Subject: Motor-driven three-way ball valve

We build outdoor pump and heating skids. On each, a common line has to be sent to one of two branches, and today a man walks out and does it. We need a motor-driven three-way ball valve, 3,000 a year, that joins its middle port to either side port.

The lines carry water, air and light oil at PN 63, with a shell test at 1.5 times that, and steam up to 180 °C at 9 bar. The three ports are female G2 in one level plane, and the existing pipes leave 150 ± 1.5 mm between the two side faces. We need at least 34 mm of clear bore.

The actuator must come off while the valve stays in the pipe. It must also drive valves we already own: ISO 5211 F07 tops, 17 mm square stems up to 16 mm high, 45 Nm. One fitter lifts the whole thing, so 14 kg at most, inside 230 mm along the side ports, 325 mm front to back and 360 mm high.

It stands in rain and sometimes under water (IP67), at -30 to 70 °C. The panel gives 220 V, 50 Hz, for motors up to 30 W, through two M25 cable entries. We want a contact for each end position and a position mark that can be read from outside. A changeover should take 20 to 35 s, so that the pipes aren't shocked. If power fails, the valve stays where it is. If it jams, the motor must switch itself off.

A handwheel must work at any moment without a lever, and stand still while the motor runs. We accept 25 turns and 100 N at the rim.

We can pay about 650 euros. The maker is a valve works with its own machine shop. Its gear hobber feeds only along the blank's axis; teeth that it can't cut go to the five-axis mill, at about six times the price.

# The design

## What the lines and the fitter ask

Three loads govern.

- **Pressure on the ball.** 63 bar on a seat whose mean contact circle is 43 mm gives 9.1 kN. The 9 bar steam gives only 1.3 kN, so pressure loads the hot seat lightly.
- **Torque.** The existing valves need 45 Nm, so I rate the actuator at 50 Nm.
- **A strong hand.** 150 N on a 60 mm radius, through 75:1 at an efficiency of about 0.24, gives 160 Nm. No switch stops a hand, so gears, stops and stem must survive this.

## Choosing the layout

| Question | Options | Decision |
|---|---|---|
| Ball bore | T-bore: 180° to swap branches. L-bore: 90° | L. A quarter turn suits the F07 valves too |
| Bore size | 50 mm: an 88 mm ball at equal seat width, with about twice the torque. 38 mm: a 70 mm ball | 38 mm, above the 34 mm asked |
| Handwheel | On the motor's worm: 220:1, 55 turns, and it spins with the motor. On a second worm, joined by a planetary stage: 75:1 | Second worm |
| Motor | Upright above the gears: 320 + 81 = 401 mm high. Lying in front: 320 mm | Lying |
| Control | Brushless motor with electronics. Capacitor motor with cams and micro switches | The second, for the price |
| Housing metal | Iron, 2.7 times as heavy. Aluminium | Aluminium: 0.8 kg of it turned to iron would use up the 1.3 kg left under 14 kg |

## A ball that floats between four seats

The seats touch the ball out to a radius of 24 mm, which lies asin(24/35) = 43° from each port's axis. Neighbouring seats stand 90° apart, so a 70 mm ball is about the smallest for this bore and seat width.

Three seats sit in screwed end caps. The fourth, in the blind wall, balances the middle one. Each is crushed by 0.1 mm. The body and cap lengths are held to ±0.02 mm and the seats to ±0.025 mm. Across two opposite caps these add up to 0.11 mm at worst, or 0.055 mm per seat, which leaves 0.045 mm. The ball's own tolerance, frost, steam heat and creep must still be added.

The ball's slot is 0.8 mm wider than the stem's tongue, so pressure can push the ball onto the shut port's seat. O-rings in the rims of the port seats seal them in their pockets and let them slide after the ball.

The stem goes in from inside, and its collar keeps it from blowing out. Its packing is loaded by a nut over two disc springs, which follow the PTFE as it creeps. Four posts carry the pad, so a spanner reaches the actuator's bolts between them. With the actuator off, a socket reaches the stem nut from above.

## Two drives on one output

The motor turns two spur stages of 60:17, then a 44-tooth worm wheel on the sun gear. The hand worm holds the ring gear, which makes the planetary stage 5:1. In all that is (60/17)² × 44 × 5 = 2,740:1. At 1,400 rpm, 90° takes 29.4 s.

A 25 W motor gives 0.17 Nm, so 50 Nm needs an efficiency of 50/(0.17 × 2,740) = 11%. A worm with a 4.8° lead gives about 44% at a friction of 0.1.

By hand, the ring turns while the motor's worm holds the sun: 60 × 1.25 = 75:1, or 19 turns. Both worms lock themselves at that friction, so no clutch or brake is needed.

## Ends, jams and signals

Limit switches trip 2.5° past each port, to make up for play in the tongue and squares. Stop screws stand at 4.5° past. Two more switches signal the ends, and the same shaft turns a dial under a window.

The ring pushes the hand worm along its axis: 0.8 × 50 Nm / 45 mm = 890 N. The worm rests on a disc spring pack fitted at 585 N. When it has moved about 1 mm, a small crank trips that direction's torque switch, at an estimated 60 Nm.

## Materials and processes at 3,000 a year

| Pieces | Material | Process | What it asks of the shape |
|---|---|---|---|
| Body, caps, ball | 316 | Investment cast, machined; ball ground and polished | Stock on threads and seats |
| Stem; gland ring | 316 strain-hardened; 304 | Turned; stem flats milled | A plain round blank |
| Seats, gaskets, packing, thrust washer | PTFE | Turned | Plain rings |
| Housing, base, top cover, motor can, lid | A356 | Gravity die cast, machined, powder coated | Draft, 1 mm of stock; the thick flanges rule out pressure dies |
| Handwheel | A380 | Pressure die cast | Thin, even walls |
| Bezel, cams | Zinc | Die cast | Draft |
| Worms, sun, planets, pins, idler | 42CrMo4 | Turned, teeth cut, nitrided, fits ground | Run-out for the tools |
| Spur wheels | 42CrMo4 | Turned, broached, hobbed | Open ends |
| Output carrier | 42CrMo4 | Investment cast, machined, socket broached | Room beyond the socket |
| Worm wheel, ring wheel | CuAl10 | Turned, broached, teeth milled on five axes | Teeth open at both ends |
| Camshaft; torque shaft | 42CrMo4; 303 | Turned; crank milled | Round blanks |
| Worm plug | Brass | Sawn, turned | Hexagon stock |
| Switch plate, bearing retainer | S235, S355 | Laser cut | Flat outlines |
| Dial, nameplate; window | 5052; PC | Laser cut, nameplate bent; window milled | Flat outlines |
| Switch liner | PC V0 | Stamped | One flat outline |

Bought: motor, capacitor, switches, fuses, terminals, cable glands, one ball bearing, wrapped bushes, springs, seals, screws, and the 17/14 square sleeve that fits our stem to the socket. Bushes serve the price, because the gears turn slowly.

## Building it

1. Put the blind seat, then the stem, into the body from inside. Add packing, gland ring, springs and nut.
2. Slide the ball onto the tongue. Screw in the caps with their seats and gaskets, and test at 94.5 bar.
3. Lift the gear train into the housing from below and close the base.
4. Screw the motor worm into its wheel. Add idler, motor and can, then the hand worm, plug and handwheel.
5. Fit the switch gear and wire it.
6. Set stops and cams, close the covers, and bolt the actuator to the valve.

## Check against the brief

| Target | Verdict |
|---|---|
| 150 ± 1.5 mm, G2 ports in one plane | Met: 150 mm |
| Bore 34 mm | Met: 38 mm |
| PN 63, shell at 94.5 bar | To be tested. The cap's outer wall is thinnest between G2 thread and hexagon: 9.45 MPa × 29.8/2.7 = 104 MPa. Round the middle gasket the body takes 9.45 × 40.5/3 = 128 MPa. Cast 316 yields near 205 MPa; a taper pipe's wedging is still to be added |
| Steam at 180 °C | Open: common FKM fails in such steam, and stiffens below about -20 °C. Seats and stem need seals for both, such as sprung PTFE, before the test. The actuator's heating is to be worked out |
| F07, 17 mm square, 16 mm stem | Met: the socket is 18 mm deep |
| 45 Nm | Rated 50 Nm; to be tested |
| Actuator off with the valve in the pipe | Met: four bolts |
| 14 kg | Met: about 12.7 kg |
| 230 × 325 × 360 mm | Met: 203 × 292 × 320 mm |
| IP67, -30 to 70 °C | To be tested |
| 220 V, 30 W, two M25 entries | Met at the shaft: 25 W. It draws more, so ask if the panel's 30 W means shaft power |
| End contacts, visible position | Met: two switches, 1° before the ports; a 40 mm dial |
| 20 to 35 s | Met: 29.4 s for 90°, 31 s from limit to limit |
| Stays put without power | By calculation at a friction of 0.1, above the 0.08 needed; to be tested |
| Motor stops on a jam | Torque switches; trip point to be tested |
| Handwheel: no lever, still under power | No lever: met. It doesn't turn as long as the hand worm locks: to be tested. Above 585 N × 45 mm / 0.8 = 33 Nm it slides along its axis, by about 1 mm at the trip: ask the buyer if that counts as still |
| 25 turns, 100 N | 19 turns, met; about 47 N at 50 Nm, to be tested |
| 650 euros | Not costed; quotes needed before release. Served by the capacitor motor, micro switches, bushes and reduced bore |

Weak spots that stay open:

- A new valve may need 27 to 50 Nm before its seats settle near 24 Nm (estimates). The top of that range uses the actuator's whole rating. If the first valves show it, the seats' crush must come down, and with it the tolerances, which leave only 0.045 mm of it now.
- On a jammed ball, 160 Nm by hand takes the stem's square to about 0.9 of yield, at a guessed efficiency. A wheel pin that shears first must cap it. Gears and stops have no sum yet.
- The two bronze wheels wrap round their worms, for a broad contact. This shop must mill them, which works against the price. Helical wheels that it can hob must be costed and checked.
- Through about the middle half of the stroke all three ports are joined. The buyer must say if the branches may mix.

design.py (build123d, millimetres) builds the pieces and their assembly, and ends with product, the parts list, where each made piece names the folder of its shop programs. Its other words: bodies: what moves as one, the first standing still; joins: how the copies of a body hold; joints: a tree, each at 0 in the pose drawn; stops: copies that meet at the end of a range; couples: gears, screws, belts and cables; followers: pushed along until they touch; springs: their two ends; cables: drawn only; order: each copy with the way it comes from, and how far; show: about six seconds of the product at work; stands: false if it is held, hung or bolted down; mounted: what a wall, door or bench holds; window: a spring in windows of both bodies; planet: wheels on a carrier; yearly: how many are made in a year; spec: the ratings, loads, sizes and flows of such a product; fills: oil, gas, sand, potting or vacuum in a vessel, not drawn; tolerances: datums, sizes and fits that matter, by piece. Part 1 of 3:

FILE: design.py
"""Three-way L-port ball valve, DN50, with a 50 Nm quarter-turn electric actuator."""
from functools import cache
from math import acos, asin, atan2, copysign, cos, degrees, hypot, pi, radians, sin, sqrt, tan

from build123d import *


# Stock and fits
STOCK, DRAFT = 1, 1.5
RUN, WIDE_RUN, TIGHT, BUSH_FIT = 0.05, 0.06, 0.03, 0.04  # on the diameter of the shaft or bush
SEAL, SEAL_DEEP, SEAL_WIDE = 2, 1.5, 2.7  # O-ring cord and its groove
THIN_SEAL, THIN_DEEP, THIN_WIDE, LEAD_IN = 1.5, 1.15, 2, 0.7
M6_TAP, M6_DRILL, M6_CLEAR, WASHER_T = 12, 14, 6.6, 1.6
EDGE_BREAK = 0.3  # on cut edges that a hand meets
DIAGONALS = (45, 135, 225, 315)

# Valve: distances from the ball's centre
BODY_R, BODY_END, PORT_END, BORE = 44, 53, 75, 38
G2, G2_PITCH, G2_MINOR, G2_START, G2_FLOOR = 59.61, 2.309, 56.66, 49, 44  # ISO 228 G2, deep enough for a DIN 3852 stud or an R2 pipe
CAP_HEX, CAP_RIM, CAP_NECK = 65, 58, 61.5
CAP_THREAD, CAP_PITCH, CAP_MINOR, CAP_START = 76, 1.5, 74.4, 39.5
CAVITY_R, BALL_R, LIP_R, RELIEF_D = 36.5, 35, 1, 4
SEAT_R, SEAT_BACK, SEAT_SEAL_Z, SEAT_CRUSH, NOSE_R, NOSE, BLIND_END = 25, 34.5, 31.5, 0.1, 26.5, 27.5, 37
CRUSH_TOL, SEAT_TOL = 0.02, 0.025  # plus or minus, on the steel and PTFE lengths that set the seats' crush
MIDDLE_BORE_END = 34  # the middle port is bored further in than the side ports, so that no sliver stands where they cross
GASKET_R, GASKET_T = 40.5, 1.5
NECK_R, YOKE_R, YOKE_POST, YOKE_Z = 16, 21.5, 17, 59
YOKE_BORE, YOKE_FLOOR = 35, 62.5  # the bore takes a socket for the stem nut
PAD, PAD_T, PAD_TOP = 70, 5.5, 82
F07, F05, SOCKET, M8_CLEAR = 70, 50, 17, 9  # ISO 5211: M8 and M6 bolt circles, drive square
STEM_D, STEM_BORE, STEM_SQUARE, STEM_TOP, STEM_THREAD, STEM_SEAL_Z = 18, 19, 14, 97, 65, 49
SHANK_D, SHANK_TOP, NUT_HEX, NUT_H = 18.8, 62, 24, 11
TONGUE, SLOT, SLOT_FLOOR, COLLAR_D, THRUST_Z, THRUST_T = 10, 10.8, 27, 28, 40, 1.5  # the ball floats 0.4 across its slot
GUIDE_D, GUIDE_L = 21, 4  # the thrust washer's sleeve and the packing guide the shank, clear of all steel
GUIDE_PLAY = 0.14  # the PTFE shrinks by 0.1 in frost
PACKING_D, PACKING_Z, PACKING_H, GLAND_H, DISC_H = 24, 52, 8, 4, 1.8
LOST, OVERTRAVEL = 2.5, 4.5  # degrees past each port: the limit switches, which make up for the play in tongue and squares, and the stops

# Actuator: heights from the valve's pad
FOOT_R, FOOT_H, BASE_TOP, BASE_SCREW = 46.8, 14, 21, 39
SPIGOT_D, SPIGOT_TOP, BOSS_TOP, JOURNAL, BUSH_D, BUSH_Z = 99, 27.5, 24, 35, 39, 10
BARREL, TRAY, WALL = (55.3, 45.7, 12), (76.5, 64, 8), (71.5, 59.5, 0)  # bulged squares: side, corner, corner radius
TRAY_Z, FLANGE_Z, SEAM, COVER_SCREW = 95, 110, 119, 58
LEDGE_Z, LEDGE_T, LEDGE_D, TUB_FLOOR, DECK_Z, DECK_T, DECK_D, DECK_SCREW = 58.5, 5.5, 84, 99, 104, 4, 132, 42.5
STOP_Y, STOP_Z, STOP_FACE, STOP_TIP = 26, 33.5, -54, -16
COVER_FLANGE, COVER_SEAT, COVER_ROOF, COVER_H, BEZEL_Z = 7.5, 10.5, 62, 64.5, 66
BEZEL_R, BEZEL_H, BEZEL_SCREW, BEZEL_SEAT, SIGHT_D, WINDOW_D, WINDOW_T = 34, 9, 30, 4.5, 42, 50, 3
ROOF_HOLE, WINDOW_SEAL_R, WINDOW_SEAL, WINDOW_DEEP, WINDOW_WIDE = 38, 22.5, 2.5, 1.85, 3.3
PLATE_W, PLATE_H, PLATE_T, PLATE_Z = 55, 29, 0.5, 33
MOTOR_X, MOTOR_Z, MOTOR_FACE, MOTOR_SCREW, MOTOR_NECK = 11, 68, -81, 37, 45
CAN_FLANGE, CAN_COLLAR, CAN_R, CAN_L = 9, 33, 43, 103
REGISTER_D, MOTOR_SEAT, CHAMBER_FLOOR, MOTOR_BOLT, MOTOR_L = 86, -70, -54, 32, 81
BOX_Z, BOX_FACE, BOX_RIM, BOX_R, LID_SCREW, LID = 63, 109, 95, 52, 41.5, (56.5, 47.5, 8)
LID_FLANGE, LID_H, LID_SEAL_R = 10, 18, 51
ENTRY_X, ENTRY_Y, ENTRY_Z, ENTRY_BOSS, ENTRY_ROOT = 84, 24, 3.5, 35, 35
WHEEL_BOSS, WHEEL_BOSS_ROOT, FIXTURE_D = 41, 15, 5
POST_X, POST_Y, POST_Z, EARTH_Z = 74, 35, 76, 93  # terminal strip and earth screw
WHEEL_R, WHEEL_Y, WHEEL_HUB = 60, 78, 22
WHEEL_BORE, WHEEL_PIN, WHEEL_PIN_D = 10, 6, 3

# Gears: (60/17)^2 x 44 x 5 = 2740 from the motor, 60 x 1.25 = 75 from the handwheel
SPUR_M, PINION_N, SPUR_N, SPUR_W, SPUR_BORE, SPUR_FLAT, IDLER_BUSH = 0.5, 17, 60, 4.5, 6, 2.3, 10
PLANET_M, SUN_N, PLANET_N, RING_N, PLANET_W = 1, 18, 27, 72, 12
WORM_M, WORM_D, WORM_N, WORM_L, WORM_Z, WORM_WHEEL_W = 1.25, 15, 44, 24, 73.5, 10
HAND_M, HAND_D, HAND_N, HAND_L, HAND_Z, RING_W = 1.5, 18, 60, 30, 50, 10
BACKLASH, RING_ADDENDUM = 0.08, 0.7  # of the module; the inner teeth are short, to clear the planets' roots
WORM_X, HAND_X = (WORM_M * WORM_N + WORM_D) / 2, (HAND_M * HAND_N + HAND_D) / 2
ORBIT, SPUR_GAP = PLANET_M * (SUN_N + PLANET_N) / 2, SPUR_M * (PINION_N + SPUR_N) / 2
REACH = hypot(WORM_X - MOTOR_X, WORM_Z - MOTOR_Z)
WORM_WAY, SPLAY = degrees(atan2(WORM_Z - MOTOR_Z, WORM_X - MOTOR_X)), degrees(acos(REACH / 2 / SPUR_GAP))
IDLER_X = MOTOR_X + SPUR_GAP * cos(radians(WORM_WAY - SPLAY))
IDLER_Z = MOTOR_Z + SPUR_GAP * sin(radians(WORM_WAY - SPLAY))
FAST_Y, SLOW_Y = -64.3, -58.2  # inner faces of the two spur wheels
LUG_R, LUG_Z, CARRIER_Z, CARRIER_D, RING_Z, CARRIER_TOP, PIN_FOOT, PIN_DEPTH = 34, 28, 38.5, 76, 41, 48, 7, 8
SHAFT_D, SLEEVE_D, SLEEVE_L, SUN_HEX, SUN_L, PLAY = 8, 10, 12, 13, 32, 0.2
TAIL_Y, HAND_TAIL, HAND_SHAFT = 33, -24, 12
TRIP_SHIFT, SHIFT = 0.85, 2.4  # of the hand worm: where the torque cams are set, and where its springs lie flat
TUNNEL_D, PACK_D, PACK_Y, PACK_L, TUNNEL_END, PLUG_THREAD, PLUG_HEX = 22, 26.5, 40, 11.9, 66, 28, 34
CRANK, CRANK_PIN, TORQUE_Y, TORQUE_D, TORQUE_COLLAR, TORQUE_FOOT = 4, 3.5, 27, 12, 14, 60.5
TORQUE_X, DECK_TOP, GEAR_Z = HAND_X - CRANK, DECK_Z + DECK_T, CARRIER_TOP + PLAY
RETAINER_R, RETAINER_WAY, RETAINER_T = 21.5, 110, 3
CAM_R, LOBE_R, LOBE, CAM_H, SWITCH_H, ROLLER_R, LEVER = 10, 13, 25, 8, 10.3, 2.4, 18
CAMSHAFT_Z, CAMSHAFT_FOOT, DIAL_Z, DIAL_D = 36, 7.5, 178, 40
SWITCH_HOLES = [(-19.1, -21.7), (3.1, -32)]  # from the cam's axis
TORQUE_TURN, LINER_T = -80, 0.5  # the torque switches point their blades at the plate's free middle
CAPACITOR_AT, WIRE_HOLE, FUSES_AT, FUSE_Z = (-28, 10), (-3, -61), [(-12, 38), (-12, 53)], 13

MOTOR_PLANE = Plane.XZ.shift_origin((MOTOR_X, 0, MOTOR_Z))  # its z runs outward, along -y
BOX_PLANE = Plane.YZ.shift_origin((0, 0, BOX_Z))
HAND_PLANE = Plane((HAND_X, 0, HAND_Z), (1, 0, 0), (0, 1, 0))
WORM_PLANE = Plane((WORM_X, 0, WORM_Z), (1, 0, 0), (0, 1, 0))
PORTS = [Plane.XZ, Plane.YZ, Plane((0, 0, 0), (0, -1, 0), (-1, 0, 0))]  # middle, right, left
BLIND = Plane((0, 0, 0), (1, 0, 0), (0, 1, 0))


# ---- Outlines and features that several pieces share

def polar(r, angle):
    return r * cos(radians(angle)), r * sin(radians(angle))


def square(half):
    return [(half, half), (-half, half), (-half, -half), (half, -half)]


def turned(profile, plane=Plane.XY, mode=Mode.ADD):
    """Revolves (r, z) points about the plane's z. A third number is the radius of the arc to that point, + clockwise."""
    with BuildSketch(Plane.XZ) as section:
        with BuildLine():
            for a, b in zip(profile, [*profile[1:], profile[0][:2]]):
                RadiusArc(a[:2], b[:2], b[2]) if len(b) > 2 else Line(a[:2], b)
        make_face()
    add(plane.location * Solid.revolve(section.sketch.face(), 360, Axis.Z), mode=mode)


def drilled(plane, places, d, depth, tap=0, tapped=0, mode=Mode.SUBTRACT):
    """Holes into the face that lies on the plane, ending in the drill's point."""
    thread = [(tap / 2, 0), (tap / 2, -tapped), (d / 2, -tapped)] if tap else [(d / 2, 0)]
    for x, y in places:
        turned([(0, 0), *thread, (d / 2, -depth), (0, -depth - 0.18 * d)], plane.shift_origin(plane.from_local_coords((x, y))), mode)


def rod(d, start, end):
    return [(0, start), (d / 2, start), (d / 2, end), (0, end)]


def tube(bore, d, start, end):
    return [(bore / 2, start), (d / 2, start), (d / 2, end), (bore / 2, end)]


def drafted(d, start, end):
    """The radius that draft leaves at the end of a pin."""
    return d / 2 - abs(end - start) * tan(radians(DRAFT))


def pin(d, start, end):
    """A core pin or boss, d across at its start, with draft."""
    return [(0, start), (d / 2, start), (drafted(d, start, end), end), (0, end)]


def seal_groove(d, z, depth=SEAL_DEEP, wide=SEAL_WIDE):
    return tube(d - 2 * depth, d + 1, z - wide / 2, z + wide / 2)


def lead_in(d, mouth, angle, way=1):
    """The cone that leads an O-ring into a bore"""
    return [(d / 2 + LEAD_IN, mouth), (d / 2, mouth + way * LEAD_IN / tan(radians(angle)))]


def shaft(profile, plane=Plane.XY, mode=Mode.ADD):
    turned([(0, profile[0][1]), *profile, (0, profile[-1][1])], plane, mode)


def ring(profile):
    with BuildPart() as part:
        turned(profile)
    return part.part


def bulged(side, corner, radius, grow=0):
    """A square with arched sides."""
    with BuildSketch() as sketch:
        with BuildLine():
            for k in range(4):
                ThreePointArc(square(corner)[k - 1], polar(side, 90 * k), square(corner)[k])
        make_face()
        if radius:
            fillet(sketch.vertices(), radius)
        if grow:
            offset(amount=grow)
    return sketch.sketch


def bowl(grow=0):
    """The opening of the switch chamber, which the cover's seal follows"""
    with BuildSketch() as sketch:
        add(bulged(68, 56.5, 0))
        Rectangle(143, 143, rotation=45, mode=Mode.INTERSECT)
        fillet(sketch.vertices(), 12)
        if grow:
            offset(amount=grow)
    return sketch.sketch


def motor_flange():
    with BuildSketch() as sketch:
        Rectangle(96, 96)
        Rectangle(120, 120, rotation=45, mode=Mode.INTERSECT)
        fillet(sketch.vertices(), 9)
    return sketch.sketch


def teeth(module, count, inner=False):
    """A 20 degree involute outline with a tooth on +x; inner: the hole in a ring, with a gap on +x."""
    pitch, lash = module * count / 2, BACKLASH * module * (-1 if inner else 1)
    base = pitch * cos(radians(20))
    root, tip = (pitch - RING_ADDENDUM * module, pitch + 1.25 * module) if inner else (pitch - 1.25 * module, pitch + module)
    roll = lambda r: degrees(tan(a := acos(min(base / r, 1))) - a)
    half = lambda r: degrees((pi * module / 2 - lash) / 2 / pitch) + roll(pitch) - roll(r)
    low, step = max(base, root), 360 / count
    flank = [low, (2 * low + tip) / 3, tip]
    edges = []
    for at in (k * step for k in range(count)):
        for side in (-1, 1):
            edges.append(Edge.make_three_point_arc(*[polar(r, at + side * half(r)) for r in flank]))
            if root < low:
                edges.append(Edge.make_line(polar(root, at + side * half(low)), polar(low, at + side * half(low))))
        edges.append(Edge.make_three_point_arc(*[polar(tip, at + k * half(tip)) for k in (-1, 0, 1)]))
        edges.append(Edge.make_three_point_arc(*[polar(root, at + a) for a in (half(low), step / 2, step - half(low))]))
    face = Face(Wire(edges))
    return face if face.normal_at().Z > 0 else -face


def worm_gap(module, count, d, z):
    """The gap on +x that a right-handed worm of this pitch diameter rolls out of its wheel, at z above the worm's axis."""
    pitch, wheel, slope = d / 2, module * count / 2, tan(radians(20))
    tip, low = sqrt((pitch + 1.25 * module) ** 2 - z ** 2), pitch - 1.3 * module

    def flank(side, v):
        r, out = hypot(v, z), pitch + wheel - v
        along = side * (module * (pi / 2 + BACKLASH) / 2 + (pitch - r) * slope) + module / 2 * atan2(z, v)
        contact = (v - pitch) / (side * slope * v / r + module / 2 * z / r ** 2)
        return *polar(hypot(out, contact), degrees(atan2(contact, out) - (contact - along) / wheel)), z

    left, right = ([flank(side, v) for v in (tip, (tip + low) / 2, low)] for side in (-1, 1))
    root = (*polar(pitch + wheel - tip, degrees(module / 2 * atan2(z, tip) / wheel)), z)
    return Wire([Edge.make_three_point_arc(*left[::-1]), Edge.make_three_point_arc(left[0], root, right[0]), Edge.make_three_point_arc(*right),
                 Edge.make_line(right[2], left[2])])


def throated(module, count, d, wide):
    """The rim of a worm wheel's blank, which wraps round the worm."""
    rim, throat = module * (count / 2 + 1.3), d / 2 - module
    edge = sqrt(throat ** 2 - (throat - 0.3 * module) ** 2)
    return [(rim, -wide / 2), (rim, -edge), (rim, edge, throat), (rim, wide / 2)]


def worm_gaps(module, count, d, wide):
    """Cuts a worm wheel's teeth, one of them on +x. They are milled to the shape that a plunged hob leaves"""
    gap = Solid.make_loft([worm_gap(module, count, d, k * (wide / 4 + 0.05)) for k in range(-2, 3)])
    add([Rot(Z=(k + 0.5) * 360 / count) * gap for k in range(count)], mode=Mode.SUBTRACT, clean=False)


def groove_tip(module):
    return module * (pi / 2 + BACKLASH - 2.5 * tan(radians(20)))


def worm_groove(module, d, length):
    """Turns of a right-handed worm's groove, which passes through -x at z = 0."""
    lead, root, top = pi * module, d / 2 - 1.25 * module, d / 2 + 1.2 * module
    narrow = groove_tip(module) / 2
    wide = narrow + (top - root) * tan(radians(20))
    section = Face(Wire.make_polygon([(root, 0, -narrow), (top, 0, -wide), (top, 0, wide), (root, 0, narrow)]))
    one = Solid.sweep(section, Wire([Edge.make_helix(lead, lead, d / 2)]), is_frenet=True)
    count = int(length / lead / 2 + 1.5)
    return [Pos(Z=(k - 0.5) * lead) * one for k in range(-count, count + 1)]


# ---- Valve

def body_outside(stock=0):
    with BuildPart() as part:
        turned(rod(2 * BODY_R, -BODY_END - stock, BODY_END + stock), Plane.YZ)
        turned(rod(2 * BODY_R - 1, 0, BODY_END + stock), Plane.XZ)
        fillet(part.edges(Select.NEW).filter_by(GeomType.BSPLINE), 7)
        turned(rod(2 * NECK_R, 30, YOKE_FLOOR + stock), Plane.XY.rotated((0, 0, 90)))
        fillet(part.edges(Select.NEW), 7)
        with BuildPart():  # yoke: four posts, with a window under each bolt
            shaft([(NECK_R - 1, YOKE_Z - 1.3), (YOKE_R - 2, YOKE_Z), (YOKE_R, YOKE_Z + 2, -2), (YOKE_R, PAD_TOP - 1)])
            with BuildSketch():
                with GridLocations(YOKE_POST + YOKE_R, YOKE_POST + YOKE_R, 2, 2):
                    Rectangle(YOKE_R, YOKE_R)
            extrude(amount=PAD_TOP, mode=Mode.SUBTRACT)
        turned([(0, 20), (31, 20), (30, 41.5), (27, 44.5, -3), (0, 44.5)], BLIND)  # boss behind the blind seat
        with BuildSketch(Plane.YZ):  # marking pad on the right arm
            with Locations((0, BODY_R - 3.5)):
                Rectangle(24, 8)
        extrude(amount=BODY_END + stock)
        with BuildSketch(Plane.XY.offset(BODY_R - 4)):  # rib up the neck
            with Locations((12, 0)):
                RectangleRounded(15, 12, 2)
        extrude(amount=YOKE_Z - BODY_R + 6)
        with BuildSketch(Plane.XZ):  # its blend into the marking pad
            with Locations((21.5, BODY_R + 2.5)):
                Rectangle(8, 8)
            with Locations((25.5, BODY_R + 6.5)):
                Circle(6, mode=Mode.SUBTRACT)
        extrude(amount=4, both=True)
        with BuildSketch(Plane.XY.offset(PAD_TOP - PAD_T)):
            RectangleRounded(PAD, PAD, 10)
        extrude(amount=PAD_T + stock)
    return part.part


def body_cavity():
    with BuildPart() as part:
        turned(rod(2 * CAVITY_R, -PORT_END, PORT_END), Plane.YZ)
        turned(rod(2 * CAVITY_R - 0.4, 0, PORT_END), Plane.XZ)
        turned([(0, NOSE), (NOSE_R, NOSE), (NOSE_R + 10, NOSE + 10), (0, NOSE + 10)], BLIND, Mode.SUBTRACT)
        Box(2 * BODY_END, 2 * SEAT_BACK + 3, 3)  # vents the room behind the blind seat, so that the ball isn't pressed on it
    return part.part


SEAT_POCKET = [*lead_in(2 * SEAT_R, NOSE, 20), (SEAT_R, SEAT_BACK), (BORE / 2, SEAT_BACK)]
BLIND_POCKET = [(SEAT_R, NOSE - 2), *SEAT_POCKET[2:], (BORE / 2, BLIND_END)]
STEM_LEAD = lead_in(STEM_BORE, THRUST_Z + GUIDE_L, 14)
BODY_MOUTH = [(GASKET_R, BODY_END), (GASKET_R, BODY_END - GASKET_T), (CAP_MINOR / 2, BODY_END - GASKET_T)]
MOUTH_ENDS = [MIDDLE_BORE_END, CAVITY_R, CAVITY_R]


def make_valve_body():
    with BuildPart() as part:
        add(body_outside())
        add(body_cavity(), mode=Mode.SUBTRACT)
        for port, end in zip(PORTS, MOUTH_ENDS):
            shaft([*BODY_MOUTH, (CAP_MINOR / 2, end)], port, Mode.SUBTRACT)
            turned(rod(CAP_THREAD, CAP_START, BODY_END), port, Mode.SUBTRACT)
        shaft(BLIND_POCKET, BLIND, Mode.SUBTRACT)
        for d, start, end in ((COLLAR_D + 0.2, 30, THRUST_Z), (GUIDE_D, 30, THRUST_Z + GUIDE_L), (STEM_BORE, 30, PAD_TOP),
                              (PACKING_D, PACKING_Z, PAD_TOP), (YOKE_BORE, YOKE_FLOOR, PAD_TOP)):
            turned(rod(d, start, end), mode=Mode.SUBTRACT)
        shaft(STEM_LEAD, mode=Mode.SUBTRACT)
        for circle, d in ((F07, M8_CLEAR), (F05, M6_CLEAR)):
            drilled(Plane.XY.offset(PAD_TOP), [polar(circle / 2, a) for a in DIAGONALS], d, PAD_T)
    return part.part


CAP_SPIGOT = [(NOSE_R, NOSE), (36, NOSE + 10), (36, CAP_START), (CAP_THREAD / 2, CAP_START + 2), (CAP_THREAD / 2, BODY_END - 4.5),
              (36.8, BODY_END - 4.5), (36.8, BODY_END - GASKET_T), (CAP_THREAD / 2, BODY_END - GASKET_T), (CAP_THREAD / 2, BODY_END),
              (BODY_R - 0.5, BODY_END), (BODY_R, BODY_END + 0.5)]
CAP_PORT = [(G2 / 2 + 0.5, PORT_END), (G2_MINOR / 2, PORT_END - 2), (G2_MINOR / 2, G2_FLOOR), (BORE / 2, G2_FLOOR - 2)]


def cap_outside(stock=0):
    with BuildPart() as part:
        with BuildSketch(Plane.XY.offset(CAP_RIM)):
            RegularPolygon(CAP_HEX / 2, 6, major_radius=False)
        extrude(amount=PORT_END - CAP_RIM + stock)
        fillet(part.edges().filter_by(Axis.Z), 3)
        turned([(CAP_HEX / 2 - 2 * stock, PORT_END + stock), (CAP_HEX / 2 + 10, PORT_END - 5), (CAP_HEX / 2 + 10, PORT_END + stock)], mode=Mode.SUBTRACT)
        turned([(0, BODY_END + 0.5), (BODY_R, BODY_END + 0.5), (BODY_R, CAP_RIM - 1.5), (BODY_R - 1.5, CAP_RIM + 0.4, -2),
                (CAP_HEX / 2 - 1, CAP_NECK), (0, CAP_NECK)])
        fillet(part.edges(Select.NEW).filter_by_position(Axis.Z, CAP_RIM + 1, CAP_NECK), 2)
    return part.part


def make_end_cap():
    with BuildPart() as part:
        add(cap_outside())
        turned([(0, NOSE), *CAP_SPIGOT, (0, BODY_END + 0.5)])
        shaft([*SEAT_POCKET, *CAP_PORT[::-1]], mode=Mode.SUBTRACT)
        turned(rod(G2, G2_START, PORT_END), mode=Mode.SUBTRACT)
    return part.part


def on_ball(r):
    return r, sqrt(BALL_R ** 2 - r ** 2)


PORT_FLOOR, LIP_Z = 2 - BORE / 2, sqrt((BALL_R - LIP_R) ** 2 - (BORE / 2 + LIP_R) ** 2)
LIP_END = on_ball((BORE / 2 + LIP_R) * BALL_R / (BALL_R - LIP_R))


def make_ball():
    with BuildPart() as part:
        Sphere(BALL_R)
        for port in PORTS[:2]:  # their lips are rounded, to spare the seats
            shaft([(BORE / 2, PORT_FLOOR), (BORE / 2, LIP_Z), (*LIP_END, LIP_R), (LIP_END[0] + 5, BALL_R)], port, Mode.SUBTRACT)
        with Locations((0, 0, SLOT_FLOOR + 5)):
            Box(SLOT, 2 * BALL_R, 10, mode=Mode.SUBTRACT)
        turned(rod(RELIEF_D, 0, BALL_R), mode=Mode.SUBTRACT)  # relieves the body's cavity into the open ports
    return part.part


def seat_profile(crush=0):
    """As the cap leaves the seat; with crush, as it is turned."""
    (r, front), (bore, back), rim = on_ball(SEAT_R - 1), on_ball(BORE / 2), SEAT_R - crush / 2
    return [(rim, SEAT_BACK), (rim, front + 0.5 - crush), (rim - 0.5, front - crush), (r, front - crush), (bore, back - crush, -BALL_R), (bore, SEAT_BACK)]


# The O-ring slides with its seat, which pressure in the port pushes after the ball
SEAT_GROOVE = seal_groove(2 * SEAT_R, SEAT_SEAL_Z, THIN_DEEP, THIN_WIDE)
GASKET = (CAP_THREAD, 2 * GASKET_R - 0.2, 0, GASKET_T)  # as the cap leaves it, crushed by 17%
GASKET_BLANK = (CAP_THREAD + 0.2, 2 * GASKET_R - 0.8, -0.3, GASKET_T)  # as turned
GUIDE_R, GUIDE_TOP = (SHANK_D + GUIDE_PLAY) / 2, THRUST_T + GUIDE_L - 0.2
THRUST_WASHER = [(GUIDE_D / 2 - 0.3, GUIDE_TOP), (GUIDE_D / 2, GUIDE_TOP - 0.5), (GUIDE_D / 2, THRUST_T), (COLLAR_D / 2, THRUST_T), (COLLAR_D / 2, 0),
                 (GUIDE_R, 0), (GUIDE_R, GUIDE_TOP)]
PACKING = (SHANK_D, PACKING_D, 0, PACKING_H)  # the nut and disc springs press it with 11 MPa, and can take up 1.5
GLAND_RING = (SHANK_D + 0.8, PACKING_D - 0.2, 0, GLAND_H)


def make_seat(crush=0):
    with BuildPart() as part:
        turned(seat_profile(crush))
        turned(SEAT_GROOVE, mode=Mode.SUBTRACT)
    return part.part


def make_cap_gasket():
    return ring(tube(*GASKET))


def make_thrust_washer():
    return ring(THRUST_WASHER)


def make_packing():
    return ring(tube(*PACKING))


def make_gland_ring():
    return ring(tube(*GLAND_RING))


STEM = [(STEM_D / 2 - 1, STEM_TOP), (STEM_D / 2, STEM_TOP - 1), (STEM_D / 2, SHANK_TOP + 1), (SHANK_D / 2, SHANK_TOP),
        (SHANK_D / 2, THRUST_Z - THRUST_T), (COLLAR_D / 2, THRUST_Z - THRUST_T), (COLLAR_D / 2, SLOT_FLOOR + 2),
        (COLLAR_D / 2 - 1.5, SLOT_FLOOR + 0.5)]
BORE_MARK, MARK_W, MARK_DEEP = [(5.5, 0), (0, 0), (0, -5.5)], 1.5, 0.6  # an L that shows where the ball is open


def make_stem():
    with BuildPart() as part:
        shaft(STEM)
        turned(seal_groove(STEM_BORE, STEM_SEAL_Z), mode=Mode.SUBTRACT)
        with BuildSketch(Plane.XY.offset(PAD_TOP)):
            Circle(STEM_D)
            Rectangle(STEM_SQUARE - RUN, STEM_SQUARE - RUN, mode=Mode.SUBTRACT)
        extrude(amount=STEM_TOP - PAD_TOP, mode=Mode.SUBTRACT)
        with BuildSketch(Plane.XY.offset(SLOT_FLOOR)):
            Circle(COLLAR_D)
            Rectangle(TONGUE, 2 * COLLAR_D, mode=Mode.SUBTRACT)
        extrude(amount=BALL_R + 0.5 - SLOT_FLOOR, mode=Mode.SUBTRACT)
        with BuildSketch(Plane.XY.offset(STEM_TOP)):
            for x, y in BORE_MARK[::2]:
                SlotCenterPoint((x / 2, y / 2), (x, y), MARK_W)
        extrude(amount=-MARK_DEEP, mode=Mode.SUBTRACT)
    return part.part


# ---- Gear housing: an outer body, and the rooms that the die's cores form in it

def barrel(bottom=BASE_TOP - STOCK, outline=BARREL):
    top = Plane.XY.offset(DECK_Z + STOCK)
    with BuildPart() as part:
        with BuildSketch(top):
            add(bulged(*outline))
        extrude(amount=bottom - DECK_Z - STOCK)
        draft(part.faces().filter_by(GeomType.CYLINDER), top, -1)
    return part.part


FLANGE_BACK = Plane((MOTOR_X, MOTOR_FACE + 12, MOTOR_Z), (1, 0, 0), (0, -1, tan(radians(DRAFT))))  # leans for draft


def motor_pad():
    with BuildPart() as part:
        with BuildSketch(FLANGE_BACK) as outline:
            add(motor_flange())
        extrude(amount=16, taper=2.5)
        split(bisect_by=MOTOR_PLANE.offset(STOCK - MOTOR_FACE), keep=Keep.BOTTOM)
        extrude(outline.sketch, amount=-4, taper=30)
        with BuildSketch(FLANGE_BACK):  # its top runs on into the tray
            add(motor_flange())
            with Locations((0, TRAY_Z + 2 - MOTOR_Z)):
                Rectangle(100, 100, align=(Align.CENTER, Align.MIN), mode=Mode.INTERSECT)
        extrude(amount=-6)
    return part.part


def housing_outside():
    with BuildPart() as part:
        with BuildSketch(Plane.XY.offset(SEAM + STOCK)):  # tray
            add(bulged(*TRAY))
        extrude(amount=TRAY_Z - SEAM - STOCK, taper=1)
        fillet(part.edges().group_by(Axis.Z)[0], 2)
        with BuildSketch(Plane.XY.offset(TRAY_Z)) as relief:  # between the left screw bosses
            with Locations((-70, 0)):
                Rectangle(40, 98)
            add(bowl(3.2), mode=Mode.SUBTRACT)
            fillet(relief.vertices().group_by(Axis.X)[-1], 2.5)
        extrude(amount=FLANGE_Z - TRAY_Z, taper=DRAFT, mode=Mode.SUBTRACT)
        add(barrel())
        for angle in DIAGONALS[1:3]:  # gussets
            for z, reach, thick in ((27, 62, 4.6), (TRAY_Z + 1, 74, 7)):
                with BuildSketch(Plane.XY.offset(z).rotated((0, 0, angle))):
                    with Locations((reach, 0)):
                        Rectangle(reach - 56, thick, align=(Align.MAX, Align.CENTER))
            loft()
        with BuildSketch(Plane((STOP_FACE - STOCK, 0, STOP_Z), (0, 1, 0), (1, 0, tan(radians(1))))):  # ribs that carry the stop screws
            for y in (-STOP_Y, STOP_Y):
                with BuildLine():
                    Polyline((y - 7, 0), (y - 8.2, TRAY_Z + 1 - STOP_Z), (y + 8.2, TRAY_Z + 1 - STOP_Z), (y + 7, 0))
                    RadiusArc((y + 7, 0), (y - 7, 0), 7.01)
                make_face()
        extrude(amount=9)
        with BuildSketch(MOTOR_PLANE.offset(30)):  # motor neck
            Circle(MOTOR_NECK)
            Polygon((-MOTOR_NECK, 0), (MOTOR_NECK, 0), (MOTOR_NECK + 0.5, 30), (-MOTOR_NECK - 0.5, 30), align=None)
        extrude(amount=38)
        add(motor_pad())
        with BuildSketch(BOX_PLANE.offset(BOX_RIM)) as rim:  # terminal box
            add(bulged(*LID, 0.4))
        extrude(amount=BOX_FACE - BOX_RIM + STOCK, taper=DRAFT)
        extrude(rim.sketch, amount=-4, taper=45)
        turned([(48, BOX_RIM - 4), (66, BOX_RIM - 4), (66, BOX_RIM - 2.5)], BOX_PLANE, Mode.SUBTRACT)
        turned([(0, 47), (35, 47), (BOX_R, 67), (BOX_R + 2, BOX_RIM), (0, BOX_RIM)], BOX_PLANE)
        with BuildSketch(Plane.XY.offset(TRAY_Z + 3)):
            add(bulged(*TRAY, -0.6))
            with Locations((60, 0)):
                Rectangle(40, 2 * BOX_R + 2, mode=Mode.INTERSECT)
        extrude(amount=BOX_Z - TRAY_Z - 6, taper=1)
        with BuildSketch(Plane.XY.offset(BOX_Z)):  # boss round the hand worm's tail
            with Locations((HAND_X, HAND_TAIL - 8)):
                RectangleRounded(24, 21, 5)
        extrude(amount=HAND_Z - 12 - BOX_Z, taper=DRAFT)
        for y in (-ENTRY_Y, ENTRY_Y):
            turned(pin(ENTRY_BOSS, ENTRY_ROOT, ENTRY_Z - STOCK), Plane.XY.shift_origin((ENTRY_X, y, 0)))
        turned(pin(WHEEL_BOSS, WHEEL_BOSS_ROOT, TUNNEL_END + STOCK), HAND_PLANE)  # handwheel boss
    return part.part


def lower_room():
    roof = LEDGE_Z - STOCK
    return ring([(0, 0), (SPIGOT_D / 2 - 0.8, 0), (SPIGOT_D / 2 - 0.8, BASE_TOP - STOCK), (47.8, roof - 1), (46.8, roof, -1), (0, roof)])


def upper_room():
    torque = Plane.XY.shift_origin((TORQUE_X, TORQUE_Y, 0))
    with BuildPart() as part:
        with BuildSketch(Plane.XY.offset(SEAM + STOCK)):
            add(bowl())
        extrude(amount=TUB_FLOOR - SEAM - STOCK, taper=2)
        add(barrel(), mode=Mode.SUBTRACT)
        turned(rod(2 * MOTOR_NECK, 51.5, 80), MOTOR_PLANE, Mode.SUBTRACT)  # roof of the spur chamber
        with BuildSketch(Plane.XY.offset(TUB_FLOOR)):  # lugs that centre the switch plate
            with PolarLocations(68, 4, 45):
                RectangleRounded(16, 10, 2)
        extrude(amount=DECK_TOP - TUB_FLOOR, taper=3, mode=Mode.SUBTRACT)
        add(barrel(LEDGE_Z + LEDGE_T, (50.8, 42.5, 28)))
        with BuildSketch(Plane.XY.offset(LEDGE_Z + LEDGE_T)):  # pedestals of the motor worm
            with Locations((WORM_X, TAIL_Y + 11), (WORM_X, -TAIL_Y - 17)):
                RectangleRounded(22, 22, 3)
        extrude(amount=WORM_Z + 13 - LEDGE_Z - LEDGE_T, taper=2, mode=Mode.SUBTRACT)
        for x, y in square(DECK_SCREW):
            turned(pin(11, LEDGE_Z + LEDGE_T, DECK_Z + STOCK), Plane.XY.shift_origin((x, y, 0)), Mode.SUBTRACT)
        turned(pin(20, LEDGE_Z + LEDGE_T, DECK_Z + STOCK), torque, Mode.SUBTRACT)
        turned(pin(TORQUE_D - 2 * STOCK, DECK_Z + STOCK, HAND_Z + 20), torque)
        turned(pin(LEDGE_D - 2 * STOCK, LEDGE_Z + LEDGE_T, LEDGE_Z - STOCK))
        turned(pin(10, SEAM, TUB_FLOOR), Plane.XY.shift_origin((*WIRE_HOLE, 0)))
    return part.part


def spur_room():
    floor = STOCK - CHAMBER_FLOOR
    with BuildPart() as part:
        turned([(0, 90), (REGISTER_D / 2 - STOCK + 0.4, 90), (41.4, -MOTOR_SEAT + STOCK), (40.8, floor + 1), (39.8, floor, 1), (0, floor)], MOTOR_PLANE)
        with BuildSketch(MOTOR_PLANE.offset(floor)):  # bosses for the motor's bolts
            with PolarLocations(MOTOR_BOLT + 3.5, 2, 90):
                SlotCenterToCenter(7, 10)
        extrude(amount=CHAMBER_FLOOR - MOTOR_SEAT, taper=2, mode=Mode.SUBTRACT)
        shaft([(10, -floor), (9.8, CHAMBER_FLOOR + 6), (8.5, CHAMBER_FLOOR + 6), (8.1, -34)], WORM_PLANE)
    return part.part


def terminal_room():
    with BuildPart() as part:
        turned([(0, 51), (32.5, 51), (46.8, 68), (48, BOX_FACE + 1), (0, BOX_FACE + 1)], BOX_PLANE)
        add(barrel(), mode=Mode.SUBTRACT)
        with BuildSketch(HAND_PLANE):  # wall round the hand worm
            with BuildLine():
                Polyline((0, 16), (-15, 17), (-15, -17), (0, -16))
                RadiusArc((0, -16), (0, 16), -16.01)
            make_face()
        extrude(amount=50, both=True, mode=Mode.SUBTRACT)
        with BuildSketch(Plane.XY.offset(HAND_Z)):  # wall round the torque shaft
            with Locations((TORQUE_X - 2, TORQUE_Y)):
                Circle(12.5)
        extrude(amount=DECK_Z + STOCK - HAND_Z, mode=Mode.SUBTRACT)
        for y, z in ((-POST_Y, POST_Z), (POST_Y, POST_Z), (-20, EARTH_Z)):
            turned(pin(11, 45, POST_X), Plane.YZ.shift_origin((0, y, z)), Mode.SUBTRACT)
    return part.part


def tunnel_room():
    with BuildPart() as part:
        turned([(0, TUNNEL_END + 1), (PACK_D / 2 - 1, TUNNEL_END + 1), (PACK_D / 2 - 1.7, PACK_Y + STOCK), (TUNNEL_D / 2 - 1, PACK_Y + STOCK),
                (TUNNEL_D / 2 - 1.4, TORQUE_Y), (0, TORQUE_Y)], HAND_PLANE)
    return part.part


def entry_cores():
    with BuildPart() as part:
        for y in (-ENTRY_Y, ENTRY_Y):
            turned(pin(21.5, 0, 34), Plane.XY.shift_origin((ENTRY_X, y, 0)))
    return part.part


RETAINER_HOLES = [polar(RETAINER_R, RETAINER_WAY + a) for a in (0, 180)]
WORM_AT, IDLER_AT = (WORM_X - MOTOR_X, WORM_Z - MOTOR_Z), (IDLER_X - MOTOR_X, IDLER_Z - MOTOR_Z)  # from the motor's axis
RETAINER_SCREWS = [(WORM_AT[0] + x, WORM_AT[1] + y) for x, y in RETAINER_HOLES]
MOTOR_BOLTS = [(0, MOTOR_BOLT), (0, -MOTOR_BOLT)]
POSTS = [(-POST_Y, POST_Z - BOX_Z), (POST_Y, POST_Z - BOX_Z), (-20, EARTH_Z - BOX_Z)]
FIXTURE = square(COVER_SCREW)[1:3]
UNDERSIDE = Plane((0, 0, 0), (1, 0, 0), (0, 0, -1))


def retainer_outline(grow=0):
    with BuildSketch() as sketch:
        middle, ear = 12.5 + grow, 4.5 + grow
        lean = degrees(acos((middle - ear) / RETAINER_R))
        Circle(middle)
        for (x, y), way in zip(RETAINER_HOLES, (RETAINER_WAY, RETAINER_WAY + 180)):
            (a, b), (c, d) = polar(1, way - lean), polar(1, way + lean)
            Polygon((middle * a, middle * b), (x + ear * a, y + ear * b), (x + ear * c, y + ear * d), (middle * c, middle * d), align=None)
        with Locations(*RETAINER_HOLES):
            Circle(ear)
    return sketch.sketch


def make_gear_housing():
    cut = Mode.SUBTRACT
    with BuildPart() as part:
        add(housing_outside())
        for room in (lower_room, upper_room, spur_room, terminal_room, tunnel_room, entry_cores):
            add(room(), mode=cut)
        # Top: cover face, seat of the switch plate, torque shaft
        turned(rod(180, SEAM, SEAM + STOCK), mode=cut)
        with BuildSketch(Plane.XY.offset(DECK_Z)):
            add(deck_outline(0.1))
        extrude(amount=DECK_T + 1, mode=cut)
        drilled(Plane.XY.offset(SEAM), square(COVER_SCREW), 5, M6_DRILL, 6, M6_TAP)
        drilled(Plane.XY.offset(SEAM), FIXTURE, FIXTURE_D, SEAM - TRAY_Z + 1)  # run through for the mill's fixture
        for x, y in FIXTURE:  # countersunk where they come out
            shaft([(FIXTURE_D / 2 + EDGE_BREAK, TRAY_Z), (FIXTURE_D / 2, TRAY_Z + EDGE_BREAK)], Plane.XY.shift_origin((x, y, 0)), cut)
        drilled(Plane.XY.offset(DECK_Z), square(DECK_SCREW), 3.3, 12, 4, 10)
        torque = Plane.XY.shift_origin((TORQUE_X, TORQUE_Y, 0))
        turned(rod(TORQUE_D, HAND_Z + 5, DECK_Z), torque, cut)
        turned(rod(TORQUE_COLLAR + 0.5, DECK_Z - 3, DECK_Z), torque, cut)
        # Underside: base face and register, bearing of the ring wheel, cable entries
        with BuildSketch(Plane.XY.offset(BASE_TOP)):
            add(bulged(*BARREL, -1))
        extrude(amount=-STOCK, mode=cut)
        shaft([*lead_in(SPIGOT_D, BASE_TOP, 30), (SPIGOT_D / 2, SPIGOT_TOP + 0.5)], mode=cut)
        turned(rod(LEDGE_D + 6, LEDGE_Z - STOCK, LEDGE_Z), mode=cut)
        turned(rod(LEDGE_D, LEDGE_Z, LEDGE_Z + LEDGE_T), mode=cut)
        drilled(UNDERSIDE.offset(-BASE_TOP), square(BASE_SCREW), 5, M6_DRILL + 2, 6, M6_TAP + 2)
        for y in (-ENTRY_Y, ENTRY_Y):
            entry = Plane.XY.shift_origin((ENTRY_X, y, 0))
            for profile in (rod(36, 0, ENTRY_Z), rod(25, 0, ENTRY_Z + 10), rod(23.5, 0, 34)):  # M25 x 1.5
                turned(profile, entry, cut)
        # Motor side
        turned(rod(130, -MOTOR_FACE, 1 - MOTOR_FACE), MOTOR_PLANE, cut)
        shaft([*lead_in(REGISTER_D, -MOTOR_FACE, 30, -1), (REGISTER_D / 2, -MOTOR_SEAT)], MOTOR_PLANE, cut)
        with BuildSketch(MOTOR_PLANE.offset(-CHAMBER_FLOOR)):  # seats of the bearing retainer and the idler
            add(Pos(*WORM_AT) * retainer_outline(0.5))
            with Locations(IDLER_AT):
                Circle(SPUR_BORE)
        extrude(amount=STOCK, mode=cut)
        drilled(MOTOR_PLANE.offset(-MOTOR_FACE), square(MOTOR_SCREW), 5, M6_DRILL - 1, 6, M6_TAP - 1)
        drilled(MOTOR_PLANE.offset(-MOTOR_SEAT), MOTOR_BOLTS, 3.3, 13, 4, 11)
        drilled(MOTOR_PLANE.offset(-CHAMBER_FLOOR), RETAINER_SCREWS, 3.3, 11.5, 4, 9.5)
        drilled(MOTOR_PLANE.offset(-CHAMBER_FLOOR), [IDLER_AT], SPUR_BORE + 2, IDLER_BUSH + 0.5)
        for d, end in ((22, CHAMBER_FLOOR + 7), (19, -34), (SLEEVE_D, TAIL_Y + SLEEVE_L + 0.5)):
            turned(rod(d, CHAMBER_FLOOR, end), WORM_PLANE, cut)
        # Terminal side
        turned(rod(140, BOX_FACE, BOX_FACE + 1), BOX_PLANE, cut)
        drilled(BOX_PLANE.offset(BOX_FACE), square(LID_SCREW), 5, M6_DRILL - 1, 6, M6_TAP - 1)
        drilled(BOX_PLANE.offset(POST_X), POSTS, 3.3, 12, 4, 10)
        # Handwheel side
        turned(rod(42, TUNNEL_END, TUNNEL_END + 1), HAND_PLANE, cut)
        for d, start in ((32, TUNNEL_END - THIN_DEEP), (PLUG_THREAD, TUNNEL_END - 10), (PACK_D, PACK_Y), (TUNNEL_D, HAND_TAIL + 6),
                         (HAND_SHAFT + 4, HAND_TAIL), (HAND_SHAFT + 2, HAND_TAIL - SLEEVE_L - 0.5)):
            turned(rod(d, start, TUNNEL_END), HAND_PLANE, cut)
        # Stop screws
        for y in (-STOP_Y, STOP_Y):
            stop = Plane.YZ.shift_origin((0, y, STOP_Z))
            turned(rod(16, STOP_FACE - 2, STOP_FACE), stop, cut)
            turned(rod(8, STOP_FACE, -34), stop, cut)
    return part.part


# ---- Base and covers

def base_casting():
    with BuildPart() as part:
        add(barrel(FOOT_H))
        split(bisect_by=Plane.XY.offset(BASE_TOP + STOCK), keep=Keep.BOTTOM)
        turned(pin(2 * FOOT_R, FOOT_H, -STOCK))
        turned(pin(SPIGOT_D + 2.4, BASE_TOP, SPIGOT_TOP + STOCK))
        turned(pin(89, SPIGOT_TOP + STOCK, BOSS_TOP + STOCK), mode=Mode.SUBTRACT)
        with BuildSketch(Plane.XY.offset(BOSS_TOP + STOCK)) as pockets:
            Circle(43.5)
            Circle(23.5, mode=Mode.SUBTRACT)
            with PolarLocations(30, 4, 45):
                Rectangle(40, 13.5, mode=Mode.SUBTRACT)
            fillet(pockets.vertices(), 3)
        extrude(amount=5 - BOSS_TOP - STOCK, taper=2.5, mode=Mode.SUBTRACT)
        turned([(0, BOSS_TOP + 1), (BUSH_D / 2 - 1, BOSS_TOP + 1), (BUSH_D / 2 - 1.5, BUSH_Z + 0.5), (JOURNAL / 2 - 1, BUSH_Z + 0.5),
                (JOURNAL / 2 - 1.2, 4), (JOURNAL / 2 - 1, -1), (0, -1)], mode=Mode.SUBTRACT)
        for angle in DIAGONALS[:2]:  # drain grooves
            with BuildSketch(Plane.YZ.rotated((0, 0, angle - 22.5))) as drain:
                Polygon((-2.4, -2), (2.4, -2), (1.7, 2), (-1.7, 2), align=None)
                fillet(drain.vertices().group_by(Axis.Y)[-1], 1.6)
            extrude(amount=FOOT_R + 1, both=True, mode=Mode.SUBTRACT)
    return part.part


# The output's O-ring comes down through the bush, and a cone leads it into the bore that it seals
SEAL_BORE, BUSH_FLOOR = JOURNAL + 0.2, BUSH_Z - 0.5
BASE_BORE = [(BUSH_D / 2, BOSS_TOP), (BUSH_D / 2, BUSH_FLOOR), *lead_in(SEAL_BORE, BUSH_FLOOR, 18, -1), (SEAL_BORE / 2, -1.5)]


def make_base_flange():
    cut = Mode.SUBTRACT
    with BuildPart() as part:
        add(base_casting())
        for profile in (rod(100, -1, 0), tube(SPIGOT_D - RUN, 140, BASE_TOP, 30), rod(100, SPIGOT_TOP, 30), rod(50, BOSS_TOP, 30),
                        seal_groove(SPIGOT_D, BASE_TOP + 3.2)):
            turned(profile, mode=cut)
        shaft(BASE_BORE, mode=cut)
        drilled(UNDERSIDE, [polar(F07 / 2, a) for a in DIAGONALS], 6.8, 19, 8, 16)
        drilled(UNDERSIDE, [polar(F05 / 2, a) for a in DIAGONALS], 5, M6_DRILL + 3, 6, M6_TAP + 3)
        drilled(Plane.XY.offset(BASE_TOP), square(BASE_SCREW), M6_CLEAR, 8)
    return part.part


def cover_room():
    with BuildPart() as part:
        with BuildSketch(Plane.XY.offset(-STOCK)):
            add(bowl())
        extrude(amount=COVER_ROOF - 3.5 + STOCK, taper=DRAFT)
        fillet(part.edges().group_by(Axis.Z)[-1], 3)
        turned(pin(2 * BEZEL_R - 6, COVER_ROOF - 4, BEZEL_Z - 4))
        with BuildSketch(Plane.XY.offset(BEZEL_Z - 4)):  # bosses under the bezel's screws
            with PolarLocations(BEZEL_SCREW, 4, 45):
                Circle(4.5)
        extrude(amount=-7, taper=4, mode=Mode.SUBTRACT)
    return part.part


def cover_casting():
    with BuildPart() as part:
        with BuildSketch(Plane.XY.offset(COVER_FLANGE)) as wall:
            add(bulged(*WALL))
            with PolarLocations(84.5, 4, 45):  # flutes above the screws
                Circle(10, mode=Mode.SUBTRACT)
            fillet(wall.vertices(), 7)
        extrude(amount=COVER_H - COVER_FLANGE, taper=DRAFT)
        fillet(part.edges().group_by(Axis.Z)[-1], 4.5)
        with BuildSketch(Plane.XY.offset(COVER_H)):  # the roof lies inside a rim
            add(bowl(-4.5))
        extrude(amount=COVER_ROOF - COVER_H, taper=25, mode=Mode.SUBTRACT)
        with BuildSketch(Plane.YZ):  # drain notches
            with Locations((0, COVER_ROOF + 6.2)):
                Circle(6)
        extrude(amount=TRAY[0], both=True, mode=Mode.SUBTRACT)
        with BuildPart() as flange:
            with BuildSketch(Plane.XY.offset(-STOCK)):
                add(bulged(*TRAY))
            extrude(amount=COVER_FLANGE + STOCK, taper=2)
            fillet(flange.edges().group_by(Axis.Z)[-1], 1.5)
        fillet(part.faces().filter_by_position(Axis.Z, COVER_FLANGE - 0.1, COVER_FLANGE + 0.1)[0].inner_wires()[0].edges(), 2)
        with BuildPart(mode=Mode.PRIVATE) as corner:  # a screw's seat between two guard ribs
            with BuildSketch(Plane.XY.offset(COVER_FLANGE - 2)):
                with GridLocations(0, 15.4, 1, 2):
                    RectangleRounded(11.5, 4.2, 1.5)
            extrude(amount=10.5, taper=2.5)
            fillet(corner.edges().group_by(Axis.Z)[-1], 0.8)
            turned(pin(15, COVER_FLANGE - 2, COVER_SEAT), Plane.XY.shift_origin((0.8, 0, 0)))
        with PolarLocations(79.5, 4, 45):
            add(corner.part)
        shaft([(BEZEL_R + 2, COVER_ROOF), (BEZEL_R + 0.4, COVER_ROOF + 1.5, 1.6), (BEZEL_R + 0.25, BEZEL_Z + STOCK)])
        add(cover_room(), mode=Mode.SUBTRACT)
        turned(pin(ROOF_HOLE, BEZEL_Z + STOCK, BEZEL_Z - 4), mode=Mode.SUBTRACT)
    return part.part

COVER_SEAL = 4.2


def make_top_cover():
    cut = Mode.SUBTRACT
    with BuildPart() as part:
        add(cover_casting())
        turned(rod(180, -STOCK, 0), mode=cut)
        turned(rod(80, BEZEL_Z, BEZEL_Z + STOCK), mode=cut)
        with BuildSketch():
            add(bowl(COVER_SEAL + SEAL_WIDE / 2))
            add(bowl(COVER_SEAL - SEAL_WIDE / 2), mode=cut)
        extrude(amount=SEAL_DEEP, mode=cut)
        turned(tube(2 * WINDOW_SEAL_R - WINDOW_WIDE, 2 * WINDOW_SEAL_R + WINDOW_WIDE, BEZEL_Z - WINDOW_DEEP, BEZEL_Z), mode=cut)
        drilled(Plane.XY.offset(COVER_SEAT), square(COVER_SCREW), M6_CLEAR, 12)
        drilled(Plane.XY.offset(BEZEL_Z), [polar(BEZEL_SCREW, a) for a in DIAGONALS], 2.5, 8.5, 3, 7)
    return part.part


def bezel_drains():
    """They lead rain off the window, under the bezel's lip and out at its foot."""
    with BuildPart() as part:
        for start, end, high in ((SIGHT_D / 2 - 1.5, WINDOW_D / 2 + 2, WINDOW_T + 1), (WINDOW_D / 2, BEZEL_R + 1, 2)):
            with BuildSketch():
                with GridLocations(start + end, 0, 2, 1):
                    Rectangle(end - start, 6)
            extrude(amount=high, taper=3)
    return part.part


def make_bezel():
    cut = Mode.SUBTRACT
    with BuildPart() as part:
        turned([(WINDOW_D / 2 + 0.4, 0), (BEZEL_R, 0), (BEZEL_R - 0.3, BEZEL_H - 2.8), (BEZEL_R - 1.3, BEZEL_H - 1.9, -1.1), (24, BEZEL_H),
                (SIGHT_D / 2 + 1, BEZEL_H), (SIGHT_D / 2 - 0.5, WINDOW_T), (WINDOW_D / 2 + 0.2, WINDOW_T)])
        with BuildSketch(Plane.XY.offset(BEZEL_SEAT)):  # guards round the screws
            with PolarLocations(BEZEL_SCREW, 4, 45):
                Rectangle(10, 10)
            Circle(BEZEL_R - 0.3, mode=Mode.INTERSECT)
        extrude(amount=BEZEL_H - BEZEL_SEAT - 0.6, taper=2)
        add(bezel_drains(), mode=cut)
        with BuildSketch(Plane.XY.offset(BEZEL_H)):  # screw pockets
            with PolarLocations(BEZEL_SCREW + 3, 4, 45):
                SlotCenterToCenter(6, 7)
        extrude(amount=BEZEL_SEAT - BEZEL_H, taper=4, mode=cut)
        for angle in (247.5, 270, 292.5):  # ticks that the dial is read against
            with BuildSketch(Plane.XZ.rotated((0, 0, angle))):
                Polygon((BEZEL_R - 0.6, 0), (BEZEL_R + 1, 0), (BEZEL_R + 1, BEZEL_H), (SIGHT_D / 2, BEZEL_H), (SIGHT_D / 2, BEZEL_H - 0.4),
                        (BEZEL_R - 0.9, BEZEL_H - 2.8), align=None)
            extrude(amount=0.9, both=True, mode=cut)
        for angle in DIAGONALS:
            turned(pin(3.7, 0, BEZEL_SEAT), Plane.XY.shift_origin((*polar(BEZEL_SCREW, angle), 0)), cut)
    return part.part


def make_window():
    return ring(rod(WINDOW_D, 0, WINDOW_T))


PLATE_LEAN = (PLATE_Z - COVER_FLANGE) * tan(radians(DRAFT))
PLATE_R = (WALL[1] ** 2 + (WALL[0] - WALL[1]) ** 2) / 2 / (WALL[0] - WALL[1]) - PLATE_LEAN
PLATE_ARC = degrees(PLATE_W / (PLATE_R + PLATE_T / 2))


def make_nameplate():
    with BuildPart() as part:
        with BuildSketch(Plane.XZ):
            with Locations((PLATE_R + PLATE_T / 2, 0)):
                Rectangle(PLATE_T, PLATE_H)
        revolve(axis=Axis.Z, revolution_arc=PLATE_ARC)
    return part.part


CAN_SPIGOT = 5.8


def can_room():
    return ring([(0, -CAN_SPIGOT - STOCK), (39.5, -CAN_SPIGOT - STOCK), (37.9, CAN_L - 6), (35.4, CAN_L - 3.5, -2.5), (0, CAN_L - 3.5)])


def can_casting():
    with BuildPart() as part:
        with BuildSketch(Plane.XY.offset(-STOCK)):
            add(motor_flange())
        extrude(amount=CAN_FLANGE + STOCK, taper=3)
        fillet(part.edges().group_by(Axis.Z)[-1], 1.5)
        turned([(0, 1), (MOTOR_NECK + 0.8, 1), (MOTOR_NECK, CAN_COLLAR - 1.5), (MOTOR_NECK - 1, CAN_COLLAR, -1.7), (CAN_R, CAN_COLLAR + 2, 2.4),
                (CAN_R - 1.3, CAN_L - 4), (CAN_R - 5.3, CAN_L, -4.1), (0, CAN_L)])
        turned(pin(REGISTER_D + 2.4, 0, -CAN_SPIGOT - STOCK))
        with BuildPart(mode=Mode.PRIVATE) as rib:
            with BuildSketch(Plane.XY.offset(CAN_FLANGE - 2)):
                with Locations((43, 0)):
                    SlotCenterToCenter(8, 7.5)
            extrude(amount=18, taper=4)
            fillet(rib.edges().group_by(Axis.Z)[-1], 2)
        with PolarLocations(0, 4, 45):
            with GridLocations(0, 28, 1, 2):
                add(rib.part)
        add(can_room(), mode=Mode.SUBTRACT)
    return part.part


def make_motor_can():
    with BuildPart() as part:
        add(can_casting())
        for profile in (tube(REGISTER_D - RUN, 130, -8, 0), rod(90, -8, -CAN_SPIGOT), seal_groove(REGISTER_D, -CAN_SPIGOT / 2)):
            turned(profile, mode=Mode.SUBTRACT)
        drilled(Plane.XY.offset(CAN_FLANGE), square(MOTOR_SCREW), M6_CLEAR, 10)
    return part.part


def lid_room():
    return ring([(0, -STOCK), (47, -STOCK), (46.3, LID_H - 7.5), (42.3, LID_H - 3.5, -4.1), (0, LID_H - 3.5)])


def lid_casting():
    with BuildPart() as part:
        with BuildSketch(Plane.XY.offset(-STOCK)):
            add(bulged(*LID))
        extrude(amount=LID_FLANGE + STOCK, taper=2)
        fillet(part.edges().group_by(Axis.Z)[-1], 1)
        turned([(0, 1), (51.5, 1), (51, LID_H - 6), (45, LID_H, -6.2), (0, LID_H)])
        with BuildSketch(Plane.XY.offset(LID_FLANGE - 2)):  # guards round the screws
            with PolarLocations(50.5, 4, 45):
                RectangleRounded(20, 22, 1.5)
        extrude(amount=LID_H - LID_FLANGE + 2, taper=5)
        with BuildSketch(Plane.XY.offset(LID_H)):
            with PolarLocations(hypot(LID_SCREW, LID_SCREW) + 4, 4, 45):
                SlotCenterToCenter(8, 14)
        extrude(amount=LID_FLANGE - LID_H, taper=4, mode=Mode.SUBTRACT)
        add(lid_room(), mode=Mode.SUBTRACT)
    return part.part


def make_terminal_lid():
    with BuildPart() as part:
        add(lid_casting())
        turned(rod(140, -1, 0), mode=Mode.SUBTRACT)
        turned(tube(2 * LID_SEAL_R - SEAL_WIDE, 2 * LID_SEAL_R + SEAL_WIDE, 0, SEAL_DEEP), mode=Mode.SUBTRACT)
        drilled(Plane.XY.offset(LID_FLANGE), square(LID_SCREW), M6_CLEAR, 11)
    return part.part


WHEEL_PARTING = 23
WHEEL_TOP = [(56.5, 30), (56, 22), (53.5, 22), (53, 24.5), (48, 24.5), (11, WHEEL_HUB), (0, WHEEL_HUB)]


def handwheel_casting():
    with BuildPart() as part:
        turned([(0, 0), (10.5, 0), (11.3, 16), (14, 18.5, 2.8), (49, 20.5), (51, 18.5, -2.2), (54, 16, 3.2), (56, 16), (WHEEL_R - 0.2, 20, -4.2),
                (WHEEL_R, WHEEL_PARTING), (WHEEL_R - 0.2, 28), (57.5, 30, -2.4), *WHEEL_TOP])
        with BuildSketch(Plane.XY.offset(15)) as gaps:  # three spokes
            Circle(45)
            Circle(17, mode=Mode.SUBTRACT)
            with PolarLocations(30, 3):
                Rectangle(60, 17, mode=Mode.SUBTRACT)
            fillet(gaps.vertices(), 7)
        extrude(amount=11, taper=3, mode=Mode.SUBTRACT)
        turned(pin(WHEEL_BORE - 0.6, 0, WHEEL_HUB), mode=Mode.SUBTRACT)
    return part.part
